**Background**

Machine builders hang grippers and tools on standard pneumatic cylinders, but a piston rod can neither carry a side load nor keep a tool from turning. We supply these builders and need a linear guide unit for the ISO 15552 cylinder of 50 mm bore and 150 mm stroke. The builder adds the cylinder, valve, switches and guard.

**Goals**

- Carry 210 N of side load, centred up to 200 mm in front of the unit's body, with at most 0.5 mm of sag.
- Run 2,500 km under that load, at up to 1 m/s, without greasing.
- Take no more than 50 N of the cylinder's force as drag.
- Accept 0.8 mm of offset each way between cylinder and guide, with at most 0.3 mm of lost motion along the stroke.
- Let the retracted position be set by 3 mm each way.

**Constraints**

- Cylinder: cap up to 70 mm square, 40 mm spigot, four M8 threads 16 deep on a 46.5 mm square. The 20 mm piston rod has an M16 x 1.5 thread from 37 to 69 mm in front of the cap. At 10 bar it pushes 1,960 N and pulls 1,650 N. Ports and switches stay within reach.
- Machine side, on any of four long faces: M8 on 46.5 x 85 mm with 6 H7 dowels 119 mm apart, or M8 on a 46.5 mm square with dowels 46.5 mm apart.
- Tool side: M8 on a 46.5 mm square, M8 clearance holes on 46.5 x 100 mm, 6 H7 dowels 72 mm apart.
- At most 155 x 80 mm across, 400 mm long when shut, and 5 kg.
- Dusty workshops, up to 80 °C.
- 1,000 units a year. The maker has a general machine shop with sheet metal and assembly, and suppliers of castings, extrusions, mouldings, heat treatment, coatings and standard parts.

**Design reasoning**

**Where the bearings can stand**

The hard case is the side load at full reach. With 150 mm of stroke and some setting range, the load hangs 200 mm in front of the body, so the distance between the bearings decides almost everything.

Two parallel rods with a plate across their front ends carry the load and stop the tool from turning. The simplest body would sit wholly in front of the cylinder. The piston rod ends 69 mm ahead of the cap, though, so that body could be only about 71 mm long. Two 30 mm bearings and their seals would fill it, with the bearing centres 30 mm apart. Each front bearing would then carry 210 x (221 + 30) / 30 / 2 = about 880 N.

Instead I let the body reach back on both sides of the cylinder, which makes it an H: two legs joined by a web, with the cylinder bolted to the back of the web. At 140 mm long, the bearing centres are 98.4 mm apart and each front bearing carries 210 x (220.8 + 98.4) / 98.4 / 2 = 341 N. The slide's own weight brings this to about 360 N.

Plain bushings would be simpler. The four bearings together press on the rods with about 1,200 N, and at a friction of 0.15 that is 180 N of drag, or 180 W of heat at 1 m/s. The brief allows 50 N, so the rods run in ball bushings.

I take the compact drawn-shell size, 20 x 28 x 30. A 32 mm sleeve would also fit the height limit, but for the same wall it needs a 37 mm leg where the compact one needs 33. I estimate the compact bushing's dynamic rating at 1,170 N for 100 km, which gives (1,170 / 360)³ x 100 = 3,400 km if the slide stayed at full reach all the time. On the same rating the short body would last less than 240 km.

The rod diameter follows from sag. Each 20 mm rod takes 105 N and bends by 105 x 220.8² x 319.2 / (3 x 210,000 x 7,854) = 0.33 mm at the load. A 16 mm rod would bend 0.8 mm and fail the brief.

The cylinder cap may be 70 mm square, so the legs stand 71 mm apart. Two 33 mm legs make the body 137 mm high, and it is 70 mm thick. The rods are 104 mm apart, so their tails pass the largest cap with 7 mm to spare, and the stops on the tails with 1.5 mm. The space behind the web is open on both wide sides for air fittings and switches. The unit itself has no cables or hoses.

**A coupling that pushes but does not steer**

If the piston rod were screwed rigidly into the plate, any offset between cylinder and guide would bend it and load the cylinder's own bearing on every stroke. A ball joint takes tilt but no offset. I use a flanged stem, loose under a ring. Its 22 mm neck has a 24.6 mm hole and its 30 mm head a 32.6 mm pocket, so it floats 1.3 mm each way. A float of 1 mm would fall short: at full reach the side load makes the plate sag by about 0.25 mm, which would leave about 0.7 mm of the 0.8 mm asked.

Pushing, the head bears on a hardened 20 x 35 x 1 washer in the plate: 1,960 N over 365 mm² is 5.4 MPa. The washer can be changed and keeps the head off the aluminium. Pulling, the head bears on the ring's lip with 1,650 / 180 = 9 MPa.

The end play is 0.15 mm after plating, and 0.09 to 0.26 mm over all tolerances. It may not be smaller at will: the rated side load tilts the plate by 2.0 mrad, and the tightest head can rock 0.09 / 29.4 = about 3 mrad.

The stem stands 28 mm off the plate and goes into a 30 mm deep front pocket. The remaining 41 mm of the 71 is web. The gap between plate and body with the cylinder retracted is 6 mm, set by 4 mm each way. Over that range 24 to 16 mm of the piston rod's thread engage, and at the shortest setting 8 mm remain for the lock nut.

The cylinder screws lie in counterbores 25 mm deep. That leaves 16 mm under their heads, so an M8 x 30 reaches 14 mm into the cap's 16 mm holes.

**Two bushings in one straight bore**

The two seats in a leg must line up. I leave each leg open from end to end and bore both seats in one pass; a shoulder between them would prevent that. A loose spacer tube lies between the bushings, with room for 9 cm³ of grease round the rod.

At 80 °C the aluminium seat grows 28 x 11e-6 x 60 = 0.02 mm more than the steel shell, so a press fit alone cannot be trusted endwise. A snap ring outside each bushing holds it. The ring has no lugs, because they would touch the rod. Its groove leaves 2.1 mm of wall. Outside it sits a wiper with its lip outward, against dust.

At 1,000 a year the body would use about 70 m of an extruded H section. That is 2.3 t and may repay a die, which has still to be priced. As drawn, it is sawn from flat bar and milled on six sides from aluminium 6061-T6, then anodised. The pockets are roughed before the seats are bored, so that the legs can settle first. The dowel holes in the wide faces are 7 mm deep. At 10 mm they would break into those of the narrow sides.

The rods are bought as hardened, ground and chromed shafting, cut to 330 mm: 2 in the plate, 160 of travel, 140 in the body and 28 left behind it. Only the ends are machined.

The cylinder's caps end the stroke, but without a cylinder the slide would pull right out and could drop on someone with its tool. So each tail carries a stop: a 31 mm steel disc under an M8 screw, and in front of it a 25 mm long polyurethane buffer, faced with a steel washer that lands on the leg and spares the wiper. The buffers meet the legs at 163 mm, 3 mm past the longest travel. A fall that far with a 210 N tool brings about 40 J, or 20 J to each stop. Bare steel would give less than 1 mm, so each screw would take over 20 kN on average, and an M8 bears about 21 kN. I estimate that the buffer gives 7 mm, which makes 3 kN on average and about 6 kN at the peak.

The plate is milled from the same aluminium, 134 x 68 x 20 mm. The thickness is a stack: 11 mm of counterbore, 7 mm under the screw head and a 2 mm rod seat. The seats are 20.1 mm wide, so the bushings align the rods and not the plate. An M10 screw at 25 N m clamps each rod with about 12.5 kN. That joint would open at about 40 N m, and the worst load puts 21 N m on it.

Ring, stem and stop discs are turned from free-cutting steel and zinc plated. Bushings, snap rings, wipers, buffers, washer and screws are bought.

**Building and servicing it**

The front bushings go in first, with a mandrel whose collar stops on the leg's end, followed by their snap rings and wipers. The greased spacers and the rear set follow from behind. The cylinder screws are laid in the web and the rods slid in from the front, long chamfer first. Washer, stem and ring are fitted to the plate on the bench. The plate goes on next, and its rod screws are tightened with the slide shut. Last, each tail gets its buffer, disc and screw.

The builder draws the slide forward, bolts on the cylinder, screws the stem onto the piston rod and locks it. Worn bushings can be pushed out once stops, rods, wipers and snap rings are off.

**Against the brief**

- Side load with 0.5 mm of sag: to be tested. Bending gives 0.33 mm; bushing play adds to it.
- 2,500 km: to be tested. It works out at 3,400 km on an estimated rating.
- No greasing: to be tested. The legs are filled for life, but the coupling's greased faces have no seals.
- 1 m/s and 50 N of drag: to be tested. The balls take a few newtons; the wipers' share is unknown.
- Offset 0.8 mm: not shown yet. The coupling floats 1.28 mm after plating. The plate on its rods and the ring in the plate can each sit 0.05 mm off centre. At full reach under the full side load the plate sags by about 0.25 mm and leaves 1.28 - 0.1 - 0.25 = 0.93 mm, of which 0.13 mm is left for bushing play. The sag limit allows that play 0.5 - 0.33 = 0.17 mm at the load, or about 0.14 mm at the coupling. Before release the float must grow a little, or the play be held to less.
- Lost motion 0.3 mm: met, 0.26 mm at most.
- Setting 3 mm each way: met, 4 mm.
- Cylinder interface: met, with 71 mm between the legs for the cap, a 40 mm spigot bore and M8 screws on a 46.5 mm square.
- Machine interface: met, M8 on 46.5 x 85 mm with dowels 119 mm apart on the wide faces, and on a 46.5 mm square with dowels 46.5 mm apart on the narrow ones.
- Tool interface: met, M8 on a 46.5 mm square, 9 mm holes on 46.5 x 100 mm and dowels 72 mm apart.
- Size: met, 137 x 70 mm across and 362 mm shut.
- 5 kg: met by estimate, about 4.37 kg.
- Dust and 80 °C: to be tested. Wipers close the legs, but the coupling is open to dust. When hot, the snap rings hold the bushings endwise, but their seats ease.

Some weak spots remain. The strength of the stops rests on an estimate, and this one can't stay: before release a full drop with the heaviest tool must show that they hold. Even then, on an upright axis the slide can fall up to 163 mm with its tool once the cylinder is uncoupled, and crush a hand, so the builder must prop it first. The warning that tells him so has still to be written and put on the unit. The plate closes to 2 to 10 mm from the body, which can crush a finger, so the machine's guard must cover it. At the other end of the stroke the stops close to 3 to 11 mm from the legs, and the guard must cover them too. With the stem at the end of its float, the ring's lip holds the head by only 0.8 mm on one side. The wall between neighbouring dowel holes is 1 mm.

design.py (build123d, millimetres) builds the pieces and their assembly, and ends with product, the parts list, where each made piece names the folder of its shop programs. Its other words: bodies: what moves as one, the first standing still; joins: how the copies of a body hold; joints: a tree, each at 0 in the pose drawn; flexible: thin and springy; stops: copies that meet at the end of a range; order: each copy with the way it comes from, and how far; show: about six seconds of the product at work; stands: false if it is held, hung or bolted down; mounted: what a wall, door or bench holds; slack: loose by nature, but captive; hosted: borne by the machine named in part_of; part_of: the larger machine; carries: the load of its use; yearly: how many are made in a year; spec: the ratings, loads, sizes and flows of such a product; drives: what moves each axis; tools: tool points with their payload.

FILE: design.py
"""H-shaped ball-bushing guide unit for an ISO 15552 cylinder of 50 mm bore, 150 mm stroke."""

import math

from build123d import *


# The unit is a bare axis: cylinder, valve, switches and the guard over plate and rod tails are the host machine's.

STROKE = 150
SET_GAP, SETTING = 6, 4  # plate to body with the cylinder retracted, and its adjustment each way: 24 to 16 of the piston rod's thread engage
SIDE_LOAD = 210  # N, up to 200 in front of the body
PUSH, PULL = 1960, 1650  # N, from the cylinder at its highest pressure, 10 bar; 1180 and 990 at the usual 6

# Threads, holes and edges
PITCH = {6: 1, 8: 1.25, 10: 1.5, 16: 1.5}
TAP_DRILL = {6: 5, 8: 6.8, 10: 8.5, 16: 14.5}
CLEARANCE = {6: 6.6, 8: 9, 10: 11}
CAP_HEAD = {6: (10, 5), 8: (13, 6), 10: (16, 8)}  # ISO 4762: head diameter, key size
DRILL_POINT = 140
TAP_ROOM = 3  # drilled below a blind thread
LEAD_IN = 0.5  # on bores, seats and spigots
BREAK = 0.3  # on small holes and handled edges
DOWEL_D, DOWEL_DEPTH = 6, 10  # H7, for ISO 2338 pins
DOWEL_DRILL, REAM_ROOM = 5.8, 0.7  # drilled with a flat bottom

# Cylinder face and piston rod thread: ISO 15552, 50 bore
SQUARE = 46.5
SPIGOT_D = 40
PISTON_THREAD = 16  # M16 x 1.5
CYLINDER_SCREW, CYLINDER_SCREW_L = 8, 30
CYLINDER_CBORE_D, CYLINDER_CBORE_DEPTH = 14, 25  # a seated screw reaches 14 into the 16 deep holes of the cylinder's cap
PARKED = 1  # until a cylinder is fitted, the tips of its screws lie this far inside the web

# Body
BODY_L, BODY_T, BODY_H = 140, 70, 137
GAP = 71
LEG = (BODY_H - GAP) / 2
LEG_SPAN = GAP + LEG
FRONT_POCKET, WEB = 30, 41
REAR_POCKET = BODY_L - FRONT_POCKET - WEB
END_CHAMFER, EDGE_CHAMFER = 1, 0.5
FIX_THREAD, FIX_DEPTH = 8, 16
FIX_SPAN, DOWEL_SPAN = 85, 119
WIDE_DOWEL_DEPTH = 7  # leaves a wall of 1 to the dowel holes of the narrow sides

# Guide rods: shafting that is sold induction hardened to 60 HRC, ground h6 and hard chromed
ROD_D, ROD_L, ROD_SPAN = 20, 330, 104
TAIL_CHAMFER, TAIL_ANGLE = 1.5, 30  # leads the rod through wipers and ball rows
TAIL_D = ROD_D - 2 * TAIL_CHAMFER * math.tan(math.radians(TAIL_ANGLE))
TAIL_THREAD, TAIL_DEPTH = 8, 16  # for the stop's screw
ROD_SCREW, ROD_SCREW_L, ROD_THREAD_DEPTH = 10, 25, 21

# Stops on the rod tails, which catch slide and tool while no cylinder is fitted
STOP_D, STOP_DISC_T, STOP_SCREW_L = 31, 6, 20  # passes the largest cylinder cap with 1.5 to spare, and lies within the body's height
STOP_SPARE = 3  # from the longest travel to the stops
BUFFER_GRIP = 0.1  # holds the buffer on its rod

# Ball bushings KH2030, snap rings and wipers
BUSH_D, BUSH_L, BUSH_CORNER = 28, 30, 1
CAGE_BORE = 20.6
CIRCUITS, ROW_BALLS, BALL_D, BALL_PITCH = 6, 6, 3, 3.1
BALL_PLAY = 0.03
SLOT_W, SLOT_DEPTH = 3.4, 1.2  # the shell's windows over the returning balls
WIPER_L, WIPER_PRESS, WIPER_SUNK = 4, 0.2, 0.5
WIPER_WALL, LIP_T, LIP_GRIP = 1.2, 0.7, 0.2
SNAP_W, SNAP_T, SNAP_GAP = 2.3, 1.2, 5  # without lugs, which would touch the rod

# A leg's two seats are bored in one pass; each takes its bushing, snap ring and wiper from its own end, and a spacer tube lies between
BORE_FIT, BUSH_PRESS = "K7", 0.01  # the catalogue seat for KH bushings in light metal, 27.985 to 28.006; their drawn shell takes its size from it
BORE_D = BUSH_D - BUSH_PRESS
GROOVE_D, GROOVE_W = 28.8, 1.3  # the seats ease by 0.02 at 80 C, so the snap rings hold the bushings endwise
WIPER_FIT, WIPER_BORE = "H9", BUSH_D + 0.04  # wider than the seat behind it, to which it guides the bushing
WIPER_SEAT = WIPER_SUNK + WIPER_L
BUSH_SUNK = WIPER_SEAT + GROOVE_W  # set by the mandrel, whose collar stops on the leg's end
BUSH_SEAT = BUSH_SUNK + BUSH_L
SPACER_PLAY = 0.2  # across and endwise: no pressing force passes from one bushing to the other
SPACER_D, SPACER_L = BUSH_D - SPACER_PLAY, BODY_L - 2 * BUSH_SEAT - SPACER_PLAY
SPACER_BORE = 24  # leaves 9 cm3 round the rod for the grease, which is filled for life

# Tool plate
PLATE_T, PLATE_W, PLATE_H = 20, 68, 134
ROD_SEAT_D, SEAT_DEPTH = 20.1, 2  # the play lets the bushings align the rods
ROD_CBORE_D, ROD_CBORE_DEPTH = 18, 11
LOAD_SPAN, LOAD_CBORE_D, LOAD_CBORE_DEPTH = 100, 15, 8.5
PLATE_DOWEL_SPAN = 72
RING_SEAT_D = 35  # for the ring's pilot and an AS 2035 thrust washer

# Floating coupling
RING_D, RING_T, RING_PCD = 55, 9, 44
RING_SCREW, RING_SCREW_L = 6, 20
PILOT_D, PILOT_L = RING_SEAT_D - 0.1, 1.5
STEM_D, STEM_OUT = 22, 28
STEM_L = STEM_OUT + SEAT_DEPTH
FLATS, FLATS_L, FLATS_TURN = 19, 8, 40
HEAD_D, HEAD_T = 30, 6
WASHER_BORE, WASHER_D, WASHER_T = 20, RING_SEAT_D - 0.1, 1  # AS 2035, hardened: rim 35 e13, thickness +0 -0.05
RING_SEAT_DEPTH = SEAT_DEPTH + WASHER_T
FLOAT, END_PLAY = 1.3, 0.17  # the zinc leaves 0.15 of end play
PLAY_TOLERANCE = 0.02  # each way, on RING_SEAT_DEPTH, HEAD_T and HEAD_ROOM: the tightest head rocks 0.18 deg, and SIDE_LOAD tilts the plate 0.11
RING_BORE, HEAD_ROOM_D = STEM_D + 2 * FLOAT, HEAD_D + 2 * FLOAT
HEAD_ROOM = HEAD_T + END_PLAY - SEAT_DEPTH  # above the face that the ring sits on

# Places
AXIS_Z = BODY_H / 2
FRONT = BODY_L / 2
WEB_FRONT = FRONT - FRONT_POCKET
WEB_REAR = WEB_FRONT - WEB
TOOL_FACE = FRONT + PLATE_T
TAIL_END = FRONT + SEAT_DEPTH - ROD_L
STOP_TRAVEL = STROKE + SET_GAP + SETTING + STOP_SPARE
BUFFER_L = -FRONT - TAIL_END - STOP_TRAVEL


def corners(a, b):
    return [(-a / 2, -b / 2), (a / 2, -b / 2), (a / 2, b / 2), (-a / 2, b / 2)]


def pair(span):
    return [(0, -span / 2), (0, span / 2)]


# Hole patterns, each about the middle of its face
SQUARE_HOLES = corners(SQUARE, SQUARE)
WIDE_HOLES, WIDE_DOWELS = corners(SQUARE, FIX_SPAN), pair(DOWEL_SPAN)
NARROW_DOWELS = pair(SQUARE)
ROD_HOLES = pair(ROD_SPAN)
LOAD_HOLES, PLATE_DOWELS = corners(SQUARE, LOAD_SPAN), pair(PLATE_DOWEL_SPAN)
RING_HOLES = [(RING_PCD / 2, 0), (0, RING_PCD / 2), (-RING_PCD / 2, 0), (0, -RING_PCD / 2)]


def point_length(d):
    return d / 2 / math.tan(math.radians(DRILL_POINT / 2))


def across(x, way, z=0):
    """The plane square to the rods at x that looks along way, with its y from rod to rod."""
    return Plane(origin=(x, 0, z), x_dir=(0, way, 0), z_dir=(way, 0, 0))


def stepped_hole(*steps, mouth=BREAK, pointed=False):
    """The room of a hole below z = 0: (diameter, depth) steps under a chamfered mouth."""
    outline, top = [(0, 0), (steps[0][0] / 2 + mouth, 0)], mouth
    for d, depth in steps:
        outline += [(d / 2, -top), (d / 2, -depth)]
        top = depth
    outline.append((0, -top - (point_length(steps[-1][0]) if pointed else 0)))
    with BuildPart(mode=Mode.PRIVATE) as hole:
        with BuildSketch(Plane.XZ):
            Polygon(*outline, align=None)
        revolve(axis=Axis.Z)
    return hole.part


def tapped_hole(d, depth):
    return stepped_hole((d, depth), (TAP_DRILL[d], depth + TAP_ROOM), pointed=True)


def dowel_hole(depth):
    return stepped_hole((DOWEL_D, depth), (DOWEL_DRILL, depth + REAM_ROOM))


def make_body():
    """X along the rods, Z from rod to rod, origin in the middle."""
    wide = [Plane.XZ.offset(BODY_T / 2), (-Plane.XZ).offset(BODY_T / 2)]
    narrow = [Plane.XY.offset(BODY_H / 2), (-Plane.XY).offset(BODY_H / 2)]
    ends = [across(way * FRONT, way) for way in (1, -1)]
    fixing = tapped_hole(FIX_THREAD, FIX_DEPTH)
    seat = stepped_hole((WIPER_BORE, WIPER_SEAT), (GROOVE_D, BUSH_SUNK), (BORE_D, BODY_L), mouth=LEAD_IN)
    holes = [
        (ends, ROD_HOLES, seat),
        (wide, WIDE_HOLES, fixing),
        (wide, WIDE_DOWELS, dowel_hole(WIDE_DOWEL_DEPTH)),
        (narrow, SQUARE_HOLES, fixing),
        (narrow, NARROW_DOWELS, dowel_hole(DOWEL_DEPTH)),
        ([across(WEB_FRONT, 1)], SQUARE_HOLES, stepped_hole((CYLINDER_CBORE_D, CYLINDER_CBORE_DEPTH))),
        ([across(WEB_REAR, -1)], SQUARE_HOLES, stepped_hole((CLEARANCE[CYLINDER_SCREW], WEB))),
    ]
    with BuildPart() as body:
        with BuildSketch(Plane.XZ):
            Rectangle(BODY_L, BODY_H)
            with Locations((WEB_FRONT, 0)):
                Rectangle(FRONT_POCKET, GAP, align=(Align.MIN, Align.CENTER), mode=Mode.SUBTRACT)
            with Locations((WEB_REAR, 0)):
                Rectangle(REAR_POCKET, GAP, align=(Align.MAX, Align.CENTER), mode=Mode.SUBTRACT)
        extrude(amount=BODY_T / 2, both=True)
        web_edges = body.edges().filter_by(Axis.Z).filter_by_position(Axis.X, WEB_REAR - 1, WEB_FRONT + 1)
        chamfer(body.edges().filter_by(Axis.X) + web_edges, EDGE_CHAMFER)
        # The four leg ends are chamfered all round.
        with BuildPart(mode=Mode.INTERSECT) as legs:
            with Locations((0, 0, LEG_SPAN / 2), (0, 0, -LEG_SPAN / 2)):
                Box(BODY_L, BODY_T, LEG)
            chamfer(legs.edges().filter_by(Axis.X, reverse=True), END_CHAMFER)
            with Locations((WEB_REAR + WEB / 2, 0, 0)):
                Box(WEB + 2 * END_CHAMFER, BODY_T, GAP)
        # Spigot bore, with a lead-in at each mouth
        with Locations(across(WEB_FRONT, 1), across(WEB_REAR, -1)):
            CounterSinkHole(SPIGOT_D / 2, SPIGOT_D / 2 + LEAD_IN, WEB, 90)
        # Bushing bores with their grooves, and fixing, dowel and cylinder screw holes
        for faces, pattern, hole in holes:
            with Locations(*faces), Locations(*pattern):
                add(hole, mode=Mode.SUBTRACT)
    return body.part


def make_tool_plate():
    """The inner face lies on z = 0 and the tool face on top; Y runs from rod to rod."""
    inner, tool = -Plane.XY, Plane.XY.offset(PLATE_T)
    holes = [
        (inner, ROD_HOLES, stepped_hole((ROD_SEAT_D, SEAT_DEPTH))),
        (inner, [(0, 0)], stepped_hole((RING_SEAT_D, RING_SEAT_DEPTH))),
        (inner, LOAD_HOLES, stepped_hole((LOAD_CBORE_D, LOAD_CBORE_DEPTH))),
        (tool, LOAD_HOLES, stepped_hole((CLEARANCE[FIX_THREAD], PLATE_T))),
        (tool, ROD_HOLES, stepped_hole((ROD_CBORE_D, ROD_CBORE_DEPTH), (CLEARANCE[ROD_SCREW], PLATE_T))),
        (tool, PLATE_DOWELS, dowel_hole(DOWEL_DEPTH)),
        *[(face, SQUARE_HOLES, stepped_hole((FIX_THREAD, PLATE_T))) for face in (inner, tool)],
        *[(face, RING_HOLES, stepped_hole((RING_SCREW, PLATE_T))) for face in (inner, tool)],
    ]
    with BuildPart() as plate:
        with BuildSketch():
            Rectangle(PLATE_W, PLATE_H)
        extrude(amount=PLATE_T)
        chamfer(plate.edges().filter_by(Axis.Z, reverse=True), BREAK)
        with BuildSketch() as outline:
            Rectangle(PLATE_W, PLATE_H)
            chamfer(outline.vertices(), BREAK)
        extrude(amount=PLATE_T, mode=Mode.INTERSECT)
        for face, pattern, hole in holes:
            with Locations(face), Locations(*pattern):
                add(hole, mode=Mode.SUBTRACT)
    return plate.part


def make_guide_rod():
    """The tail lies on z = 0, the end that seats in the plate on top."""
    r = ROD_D / 2
    with BuildPart() as rod:
        with BuildSketch(Plane.XZ):
            Polygon((0, 0), (TAIL_D / 2, 0), (r, TAIL_CHAMFER), (r, ROD_L - LEAD_IN), (r - LEAD_IN, ROD_L), (0, ROD_L), align=None)
        revolve(axis=Axis.Z)
        with Locations((0, 0, ROD_L)):
            add(tapped_hole(ROD_SCREW, ROD_THREAD_DEPTH), mode=Mode.SUBTRACT)
        with Locations(-Plane.XY):
            add(tapped_hole(TAIL_THREAD, TAIL_DEPTH), mode=Mode.SUBTRACT)
    return rod.part


def make_buffer():
    """It grips the rod's tail from z = 0 on; its far end, faced with a steel washer, meets the leg."""
    with BuildPart() as buffer:
        with BuildSketch():
            Circle(STOP_D / 2)
            Circle((ROD_D - BUFFER_GRIP) / 2, mode=Mode.SUBTRACT)
        extrude(amount=BUFFER_L)
    return buffer.part


def make_stop_disc():
    """It sits on the end of the rod's tail at z = 0."""
    with BuildPart() as disc:
        with BuildSketch():
            Circle(STOP_D / 2)
            Circle(CLEARANCE[TAIL_THREAD] / 2, mode=Mode.SUBTRACT)
        extrude(amount=STOP_DISC_T)
        chamfer(disc.edges().filter_by(GeomType.CIRCLE), BREAK)
    return disc.part


def make_coupling_ring():
    """It sits on the plate at z = 0, its pilot below."""
    with BuildPart() as ring:
        with BuildSketch():
            Circle(RING_D / 2)
        extrude(amount=RING_T)
        chamfer(ring.edges().filter_by(GeomType.CIRCLE), EDGE_CHAMFER)
        with BuildSketch():
            Circle(PILOT_D / 2)
        extrude(amount=-PILOT_L)
        with Locations((-Plane.XY).offset(PILOT_L)):
            CounterBoreHole(RING_BORE / 2, HEAD_ROOM_D / 2, PILOT_L + HEAD_ROOM)
        rims = ring.edges().filter_by(GeomType.CIRCLE)
        chamfer(rims.group_by(Axis.Z)[0] + rims.group_by(SortBy.RADIUS)[0], BREAK)
        with Locations(Plane.XY.offset(RING_T)), Locations(*RING_HOLES):
            add(stepped_hole((CLEARANCE[RING_SCREW], RING_T)), mode=Mode.SUBTRACT)
    return ring.part


def make_coupling_stem():
    """The head bears on the thrust washer at z = 0; the piston rod screws in from the top."""
    with BuildPart() as stem:
        with BuildSketch():
            Circle(HEAD_D / 2)
        extrude(amount=HEAD_T)
        chamfer(stem.edges().filter_by(GeomType.CIRCLE), BREAK)
        with BuildSketch():
            Circle(STEM_D / 2)
        extrude(amount=STEM_L)
        chamfer(stem.edges().sort_by(Axis.Z)[-1], LEAD_IN)
        with Locations(-Plane.XY, Plane.XY.offset(STEM_L)):
            CounterSinkHole(PISTON_THREAD / 2, PISTON_THREAD / 2 + LEAD_IN, STEM_L, 90)
        with BuildSketch(Plane.XY.offset(STEM_L)):
            Rectangle(HEAD_D, HEAD_D)
            Rectangle(FLATS, HEAD_D, mode=Mode.SUBTRACT)
        extrude(amount=-FLATS_L, mode=Mode.SUBTRACT)
    return stem.part


def make_spacer_tube():
    with BuildPart() as spacer:
        with BuildSketch():
            Circle(SPACER_D / 2)
            Circle(SPACER_BORE / 2, mode=Mode.SUBTRACT)
        extrude(amount=SPACER_L)
        chamfer(spacer.edges().filter_by(GeomType.CIRCLE).group_by(SortBy.RADIUS)[-1], LEAD_IN)
    return spacer.part


def make_thrust_washer():
    with BuildPart() as washer:
        with BuildSketch():
            Circle(WASHER_D / 2)
            Circle(WASHER_BORE / 2, mode=Mode.SUBTRACT)
        extrude(amount=WASHER_T)
    return washer.part


def make_snap_ring():
    """As it lies in its groove."""
    with BuildPart() as ring:
        with BuildSketch():
            Circle(GROOVE_D / 2)
            Circle(GROOVE_D / 2 - SNAP_W, mode=Mode.SUBTRACT)
            Rectangle(GROOVE_D, SNAP_GAP, align=(Align.MIN, Align.CENTER), mode=Mode.SUBTRACT)
        extrude(amount=SNAP_T)
    return ring.part


def make_ball_bushing():
    """Drawn shell and cage as one: each circuit has a loaded row in the bore and a return row in a window."""
    with BuildPart() as bushing:
        with BuildSketch():
            Circle(BUSH_D / 2)
            Circle(CAGE_BORE / 2, mode=Mode.SUBTRACT)
        extrude(amount=BUSH_L)
        fillet(bushing.edges().filter_by(GeomType.CIRCLE).group_by(SortBy.RADIUS)[-1], BUSH_CORNER)
        turns = [Rot(Z=k * 360 / CIRCUITS) * Pos(Z=BUSH_L / 2) for k in range(CIRCUITS)]
        loaded = [turn * Rot(Z=180 / CIRCUITS) * Rot(Y=90) * Pos(Z=(ROD_D + BALL_PLAY + BALL_D) / 2) for turn in turns]
        returning = [turn * Rot(Y=90) * Pos(Z=(BUSH_D - BALL_D) / 2 - BREAK) for turn in turns]
        with BuildSketch(*[turn * Rot(Y=90) * Pos(Z=BUSH_D / 2 - SLOT_DEPTH) for turn in turns]):
            SlotCenterToCenter(ROW_BALLS * BALL_PITCH, SLOT_W)
        extrude(amount=2 * SLOT_DEPTH, mode=Mode.SUBTRACT)
        with Locations(*loaded, *returning), GridLocations(BALL_PITCH, 0, ROW_BALLS, 1):
            Sphere(BALL_D / 2)
    return bushing.part


def make_wiper():
    """Its back lies on z = 0 and its lip points outward, a little tight on the rod."""
    rim, heel, lip = (WIPER_BORE + WIPER_PRESS) / 2, CAGE_BORE / 2, (ROD_D - LIP_GRIP) / 2
    with BuildPart() as wiper:
        with BuildSketch(Plane.XZ):
            Polygon((heel + LEAD_IN, 0), (rim - LEAD_IN, 0), (rim, LEAD_IN), (rim, WIPER_L), (rim - WIPER_WALL, WIPER_L),
                    (rim - WIPER_WALL, WIPER_WALL), (heel + WIPER_WALL, WIPER_WALL), (lip + LIP_T, WIPER_L), (lip, WIPER_L),
                    (lip, WIPER_L - BREAK), align=None)
        revolve(axis=Axis.Z)
    return wiper.part


def cap_screw(d, length):
    head, key = CAP_HEAD[d]
    with BuildPart() as screw:
        with BuildSketch():
            Circle(head / 2)
        extrude(amount=d)
        with BuildSketch():
            Circle(d / 2)
        extrude(amount=-length)
        rims = screw.edges().filter_by(GeomType.CIRCLE).sort_by(Axis.Z)
        chamfer([rims[0], rims[-1]], LEAD_IN)
        with BuildSketch(Plane.XY.offset(d)):
            RegularPolygon(key / 2, 6, major_radius=False)
        extrude(amount=-d / 2, mode=Mode.SUBTRACT)
    return screw.part


def make_rod_screw():
    return cap_screw(ROD_SCREW, ROD_SCREW_L)


def make_ring_screw():
    return cap_screw(RING_SCREW, RING_SCREW_L)


def make_cylinder_screw():
    return cap_screw(CYLINDER_SCREW, CYLINDER_SCREW_L)


def make_stop_screw():
    return cap_screw(TAIL_THREAD, STOP_SCREW_L)


def at(x, way, spot=(0, 0)):
    """The place of a piece whose own z points along way, at a spot of a pattern round the cylinder's axis."""
    return across(x, way, AXIS_Z).location * Pos(*spot)


def in_seats(depth):
    """The places at this depth in the two front and the two rear seats, each looking outward."""
    return [at(way * (FRONT - depth), way, spot) for way in (1, -1) for spot in ROD_HOLES]


def copies(name, *numbers):
    return [f"{name}-{n}" for n in numbers]


if __name__ == "__main__":
    rod, spacer = make_guide_rod(), make_spacer_tube()
    bushing, snap_ring, wiper = make_ball_bushing(), make_snap_ring(), make_wiper()
    rod_screw, ring_screw, cylinder_screw = make_rod_screw(), make_ring_screw(), make_cylinder_screw()
    buffer, stop_disc, stop_screw = make_buffer(), make_stop_disc(), make_stop_screw()
    lying = Pos(Z=(CYLINDER_SCREW - CLEARANCE[CYLINDER_SCREW]) / 2)  # a parked screw lies on the bottom of its hole
    straddling = Rot(Z=180 / CIRCUITS)  # two ball rows share the weight on the plate
    assembly = Compound(children=[
        Location((0, 0, AXIS_Z)) * make_body(),  # Body-1
        *[place * straddling * bushing for place in in_seats(BUSH_SEAT)],  # Ball bushing
        *[at(FRONT - BUSH_SEAT, -1, spot) * spacer for spot in ROD_HOLES],  # Spacer tube
        *[place * snap_ring for place in in_seats(WIPER_SEAT + SNAP_T)],  # Snap ring
        *[place * wiper for place in in_seats(WIPER_SEAT)],  # Wiper
        *[lying * at(WEB_REAR + PARKED + CYLINDER_SCREW_L, 1, spot) * cylinder_screw for spot in SQUARE_HOLES],  # Cylinder screw
        *[at(TAIL_END, 1, spot) * rod for spot in ROD_HOLES],  # Guide rod
        at(FRONT, 1) * make_tool_plate(),  # Tool plate-1
        *[at(TOOL_FACE - ROD_CBORE_DEPTH, 1, spot) * rod_screw for spot in ROD_HOLES],  # Rod screw
        at(FRONT + RING_SEAT_DEPTH, -1) * make_thrust_washer(),  # Thrust washer-1
        at(FRONT + SEAT_DEPTH, -1) * Rot(Z=FLATS_TURN) * make_coupling_stem(),  # Coupling stem-1
        at(FRONT, -1) * make_coupling_ring(),  # Coupling ring-1
        *[at(FRONT - RING_T, -1, spot) * ring_screw for spot in RING_HOLES],  # Ring screw
        *[at(TAIL_END, 1, spot) * buffer for spot in ROD_HOLES],  # Buffer
        *[at(TAIL_END, -1, spot) * stop_disc for spot in ROD_HOLES],  # Stop disc
        *[at(TAIL_END - STOP_DISC_T, -1, spot) * stop_screw for spot in ROD_HOLES],  # Stop screw
    ])

FORWARD, BACK = [1, 0, 0], [-1, 0, 0]
BUSHINGS, SNAP_RINGS, WIPERS = (copies(name, 1, 2, 3, 4) for name in ("Ball bushing", "Snap ring", "Wiper"))
RODS, ROD_SCREWS = copies("Guide rod", 1, 2), copies("Rod screw", 1, 2)
BUFFERS, STOP_DISCS, STOP_SCREWS = (copies(name, 1, 2) for name in ("Buffer", "Stop disc", "Stop screw"))
RING_SCREWS, CYLINDER_SCREWS = copies("Ring screw", 1, 2, 3, 4), copies("Cylinder screw", 1, 2, 3, 4)

product = {
    "name": "Ball-bushing guide unit for a 50 mm pneumatic cylinder, 150 mm stroke",
    "yearly": 1000,  # an estimate
    "pieces": {
        "Body": {"folder": "body", "material": "aluminium 6061-T6", "finish": "#c2bbb2 matt anodised aluminium"},
        "Tool plate": {"folder": "tool_plate", "material": "aluminium 6061-T6", "finish": "#c2bbb2 matt anodised aluminium"},
        "Guide rod": {"folder": "guide_rod", "material": "hardened shaft steel", "finish": "chrome"},
        "Coupling ring": {"folder": "coupling_ring", "material": "free-cutting steel 11SMnPb30", "finish": "zinc steel"},
        "Coupling stem": {"folder": "coupling_stem", "material": "free-cutting steel 11SMnPb30", "finish": "zinc steel"},
        "Spacer tube": {"folder": "spacer_tube", "material": "aluminium 6061-T6", "finish": "aluminium"},
        "Stop disc": {"folder": "stop_disc", "material": "free-cutting steel 11SMnPb30", "finish": "zinc steel"},
        "Ball bushing": {"bought": "linear ball bushing KH2030, 20 x 28 x 30", "material": "bearing steel 100Cr6", "finish": "steel", "grams": 33},
        "Wiper": {"bought": "wiper seal 20 x 28 x 4, NBR on a steel ring", "material": "rubber NBR", "finish": "black rubber", "grams": 3},
        "Snap ring": {"bought": "snap ring for bores SB 28, 1.2 thick", "material": "spring steel", "finish": "blackened steel", "flexible": True},
        "Thrust washer": {"bought": "hardened thrust washer AS 2035, 20 x 35 x 1", "material": "spring steel", "finish": "steel"},
        "Buffer": {"bought": "buffer 20 x 31 x 25, polyurethane 90 Shore A, moulded to order on a 2 mm steel washer", "material": "polyurethane rubber", "finish": "black rubber", "grams": 19},
        "Rod screw": {"bought": f"ISO4762 M{ROD_SCREW}x{ROD_SCREW_L}", "finish": "zinc steel"},
        "Ring screw": {"bought": f"ISO4762 M{RING_SCREW}x{RING_SCREW_L}", "finish": "zinc steel"},
        "Stop screw": {"bought": f"ISO4762 M{TAIL_THREAD}x{STOP_SCREW_L}", "finish": "zinc steel"},
        "Cylinder screw": {"bought": f"ISO4762 M{CYLINDER_SCREW}x{CYLINDER_SCREW_L}", "finish": "zinc steel", "hosted": True},
    },
    "bodies": {
        "body": ["Body-1"],
        "slide": ["Tool plate-1", "Thrust washer-1", "Coupling ring-1", *RODS, *ROD_SCREWS, *RING_SCREWS, *BUFFERS, *STOP_DISCS, *STOP_SCREWS],
        "coupling": ["Coupling stem-1"],
    },
    # Rod screws (25 N m), stop screws (20 N m) and ring screws (5 N m) are set with thread locker, and legs and coupling are greased; neither is listed
    "joins": [
        *[[copy, "Body-1", "press"] for copy in BUSHINGS + WIPERS],
        *[[copy, "Body-1", "snap"] for copy in SNAP_RINGS],
        *[[copy, tail, "press"] for copy, tail in zip(BUFFERS, RODS)],
        # These screws are packed loose with the unit and tightened (14 N m) only into a cylinder, with the slide drawn out; here they lie in their holes
        *[[copy, "Body-1", "rests"] for copy in CYLINDER_SCREWS],
    ],
    "joints": [
        # From shut, as shipped, to the stops on the rod tails. The cylinder's caps end the stroke before them; without a cylinder the stops hold the slide.
        {"name": "stroke", "type": "slide", "on": "body", "moves": "slide", "at": [FRONT, 0, AXIS_Z], "axis": FORWARD, "range": [0, STOP_TRAVEL]},
        # The stem is captive but loose, and turns without end to screw onto the piston rod, whose nut locks the setting.
        {"name": "float", "type": "turn-slide", "on": "slide", "moves": "coupling", "at": [FRONT, 0, AXIS_Z], "axis": [0, 1, 0], "about": FORWARD,
         "range": [-FLOAT, FLOAT], "slack": True},
    ],
    "stops": [
        {"joint": "stroke", "at": 0, "between": ["Tool plate-1", "Body-1"]},
        {"joint": "stroke", "at": STOP_TRAVEL, "between": ["Buffer-1", "Body-1"]},
        *[{"joint": "float.slide", "at": end, "between": ["Coupling stem-1", "Coupling ring-1"]} for end in (-FLOAT, FLOAT)],
    ],
    "drives": [],  # sold without its cylinder
    "tools": [{"on": "Tool plate-1", "at": [TOOL_FACE, 0, AXIS_Z], "payload_kg": SIDE_LOAD / 10}],
    "order": [
        {"put": ["Body-1"]},
        {"put": BUSHINGS[:2], "from": FORWARD, "travel": 40},
        {"put": SNAP_RINGS[:2], "from": FORWARD, "travel": 10},
        {"put": WIPERS[:2], "from": FORWARD, "travel": 10},
        {"put": copies("Spacer tube", 1, 2), "from": BACK, "travel": 110},
        {"put": BUSHINGS[2:], "from": BACK, "travel": 40},
        {"put": SNAP_RINGS[2:], "from": BACK, "travel": 10},
        {"put": WIPERS[2:], "from": BACK, "travel": 10},
        {"put": CYLINDER_SCREWS, "from": FORWARD, "travel": 75},
        {"put": RODS, "from": FORWARD, "travel": ROD_L + 5},
        {"group": "plate", "steps": [
            {"put": ["Tool plate-1"]},
            {"put": ["Thrust washer-1"], "from": BACK, "travel": 10},
            {"put": ["Coupling stem-1"], "from": BACK, "travel": 10},
            {"put": ["Coupling ring-1"], "from": BACK, "travel": 35},
            {"put": RING_SCREWS, "from": BACK, "travel": 45},
        ]},
        {"put": ["@plate"], "from": FORWARD, "travel": 40},
        {"put": ROD_SCREWS, "from": FORWARD, "travel": 40},  # tightened with the slide shut and the tails held in soft jaws
        {"put": BUFFERS, "from": BACK, "travel": 30},
        {"put": STOP_DISCS, "from": BACK, "travel": 10},
        {"put": STOP_SCREWS, "from": BACK, "travel": 30},  # tightened with the rods still held
    ],
    "show": [
        {"move": {"stroke": SET_GAP + STROKE}, "seconds": 1.3},
        {"move": {"float.slide": FLOAT, "float.turn": 180}, "seconds": 0.8},
        {"move": {"float.slide": -FLOAT, "float.turn": 0}, "seconds": 0.8},
        {"move": {"stroke": SET_GAP, "float.slide": 0}, "seconds": 1.3},
        {"move": {"stroke": SET_GAP + STROKE}, "seconds": 0.9},
        {"move": {"stroke": 0}, "seconds": 0.9},
    ],
    "carries": [{"on": ["Tool plate-1"], "newtons": SIDE_LOAD}],
    "stands": False,  # in use it is bolted down by one of its four long faces
    "mounted": ["Body-1"],
    "part_of": "handling machine with an ISO 15552 cylinder, 50 x 150",
    "spec": {
        "size": [TOOL_FACE - TAIL_END + STOP_DISC_T + TAIL_THREAD, BODY_T, BODY_H],
        "grams": 4370,
        "mates": [["Body-1", f"holes {SQUARE}"], ["Tool plate-1", f"holes {SQUARE}"], ["Coupling stem-1", f"M{PISTON_THREAD}x{PITCH[PISTON_THREAD]}"]],
        "loads": [
            {"on": "Tool plate-1", "newtons": SIDE_LOAD, "way": [0, 1, 0], "at": [TOOL_FACE, 0, AXIS_Z]},
            {"on": "Coupling stem-1", "newtons": PUSH, "way": FORWARD, "at": [FRONT - STEM_OUT, 0, AXIS_Z]},
            {"on": "Coupling stem-1", "newtons": PULL, "way": BACK, "at": [FRONT - STEM_OUT, 0, AXIS_Z]},
        ],
    },
}
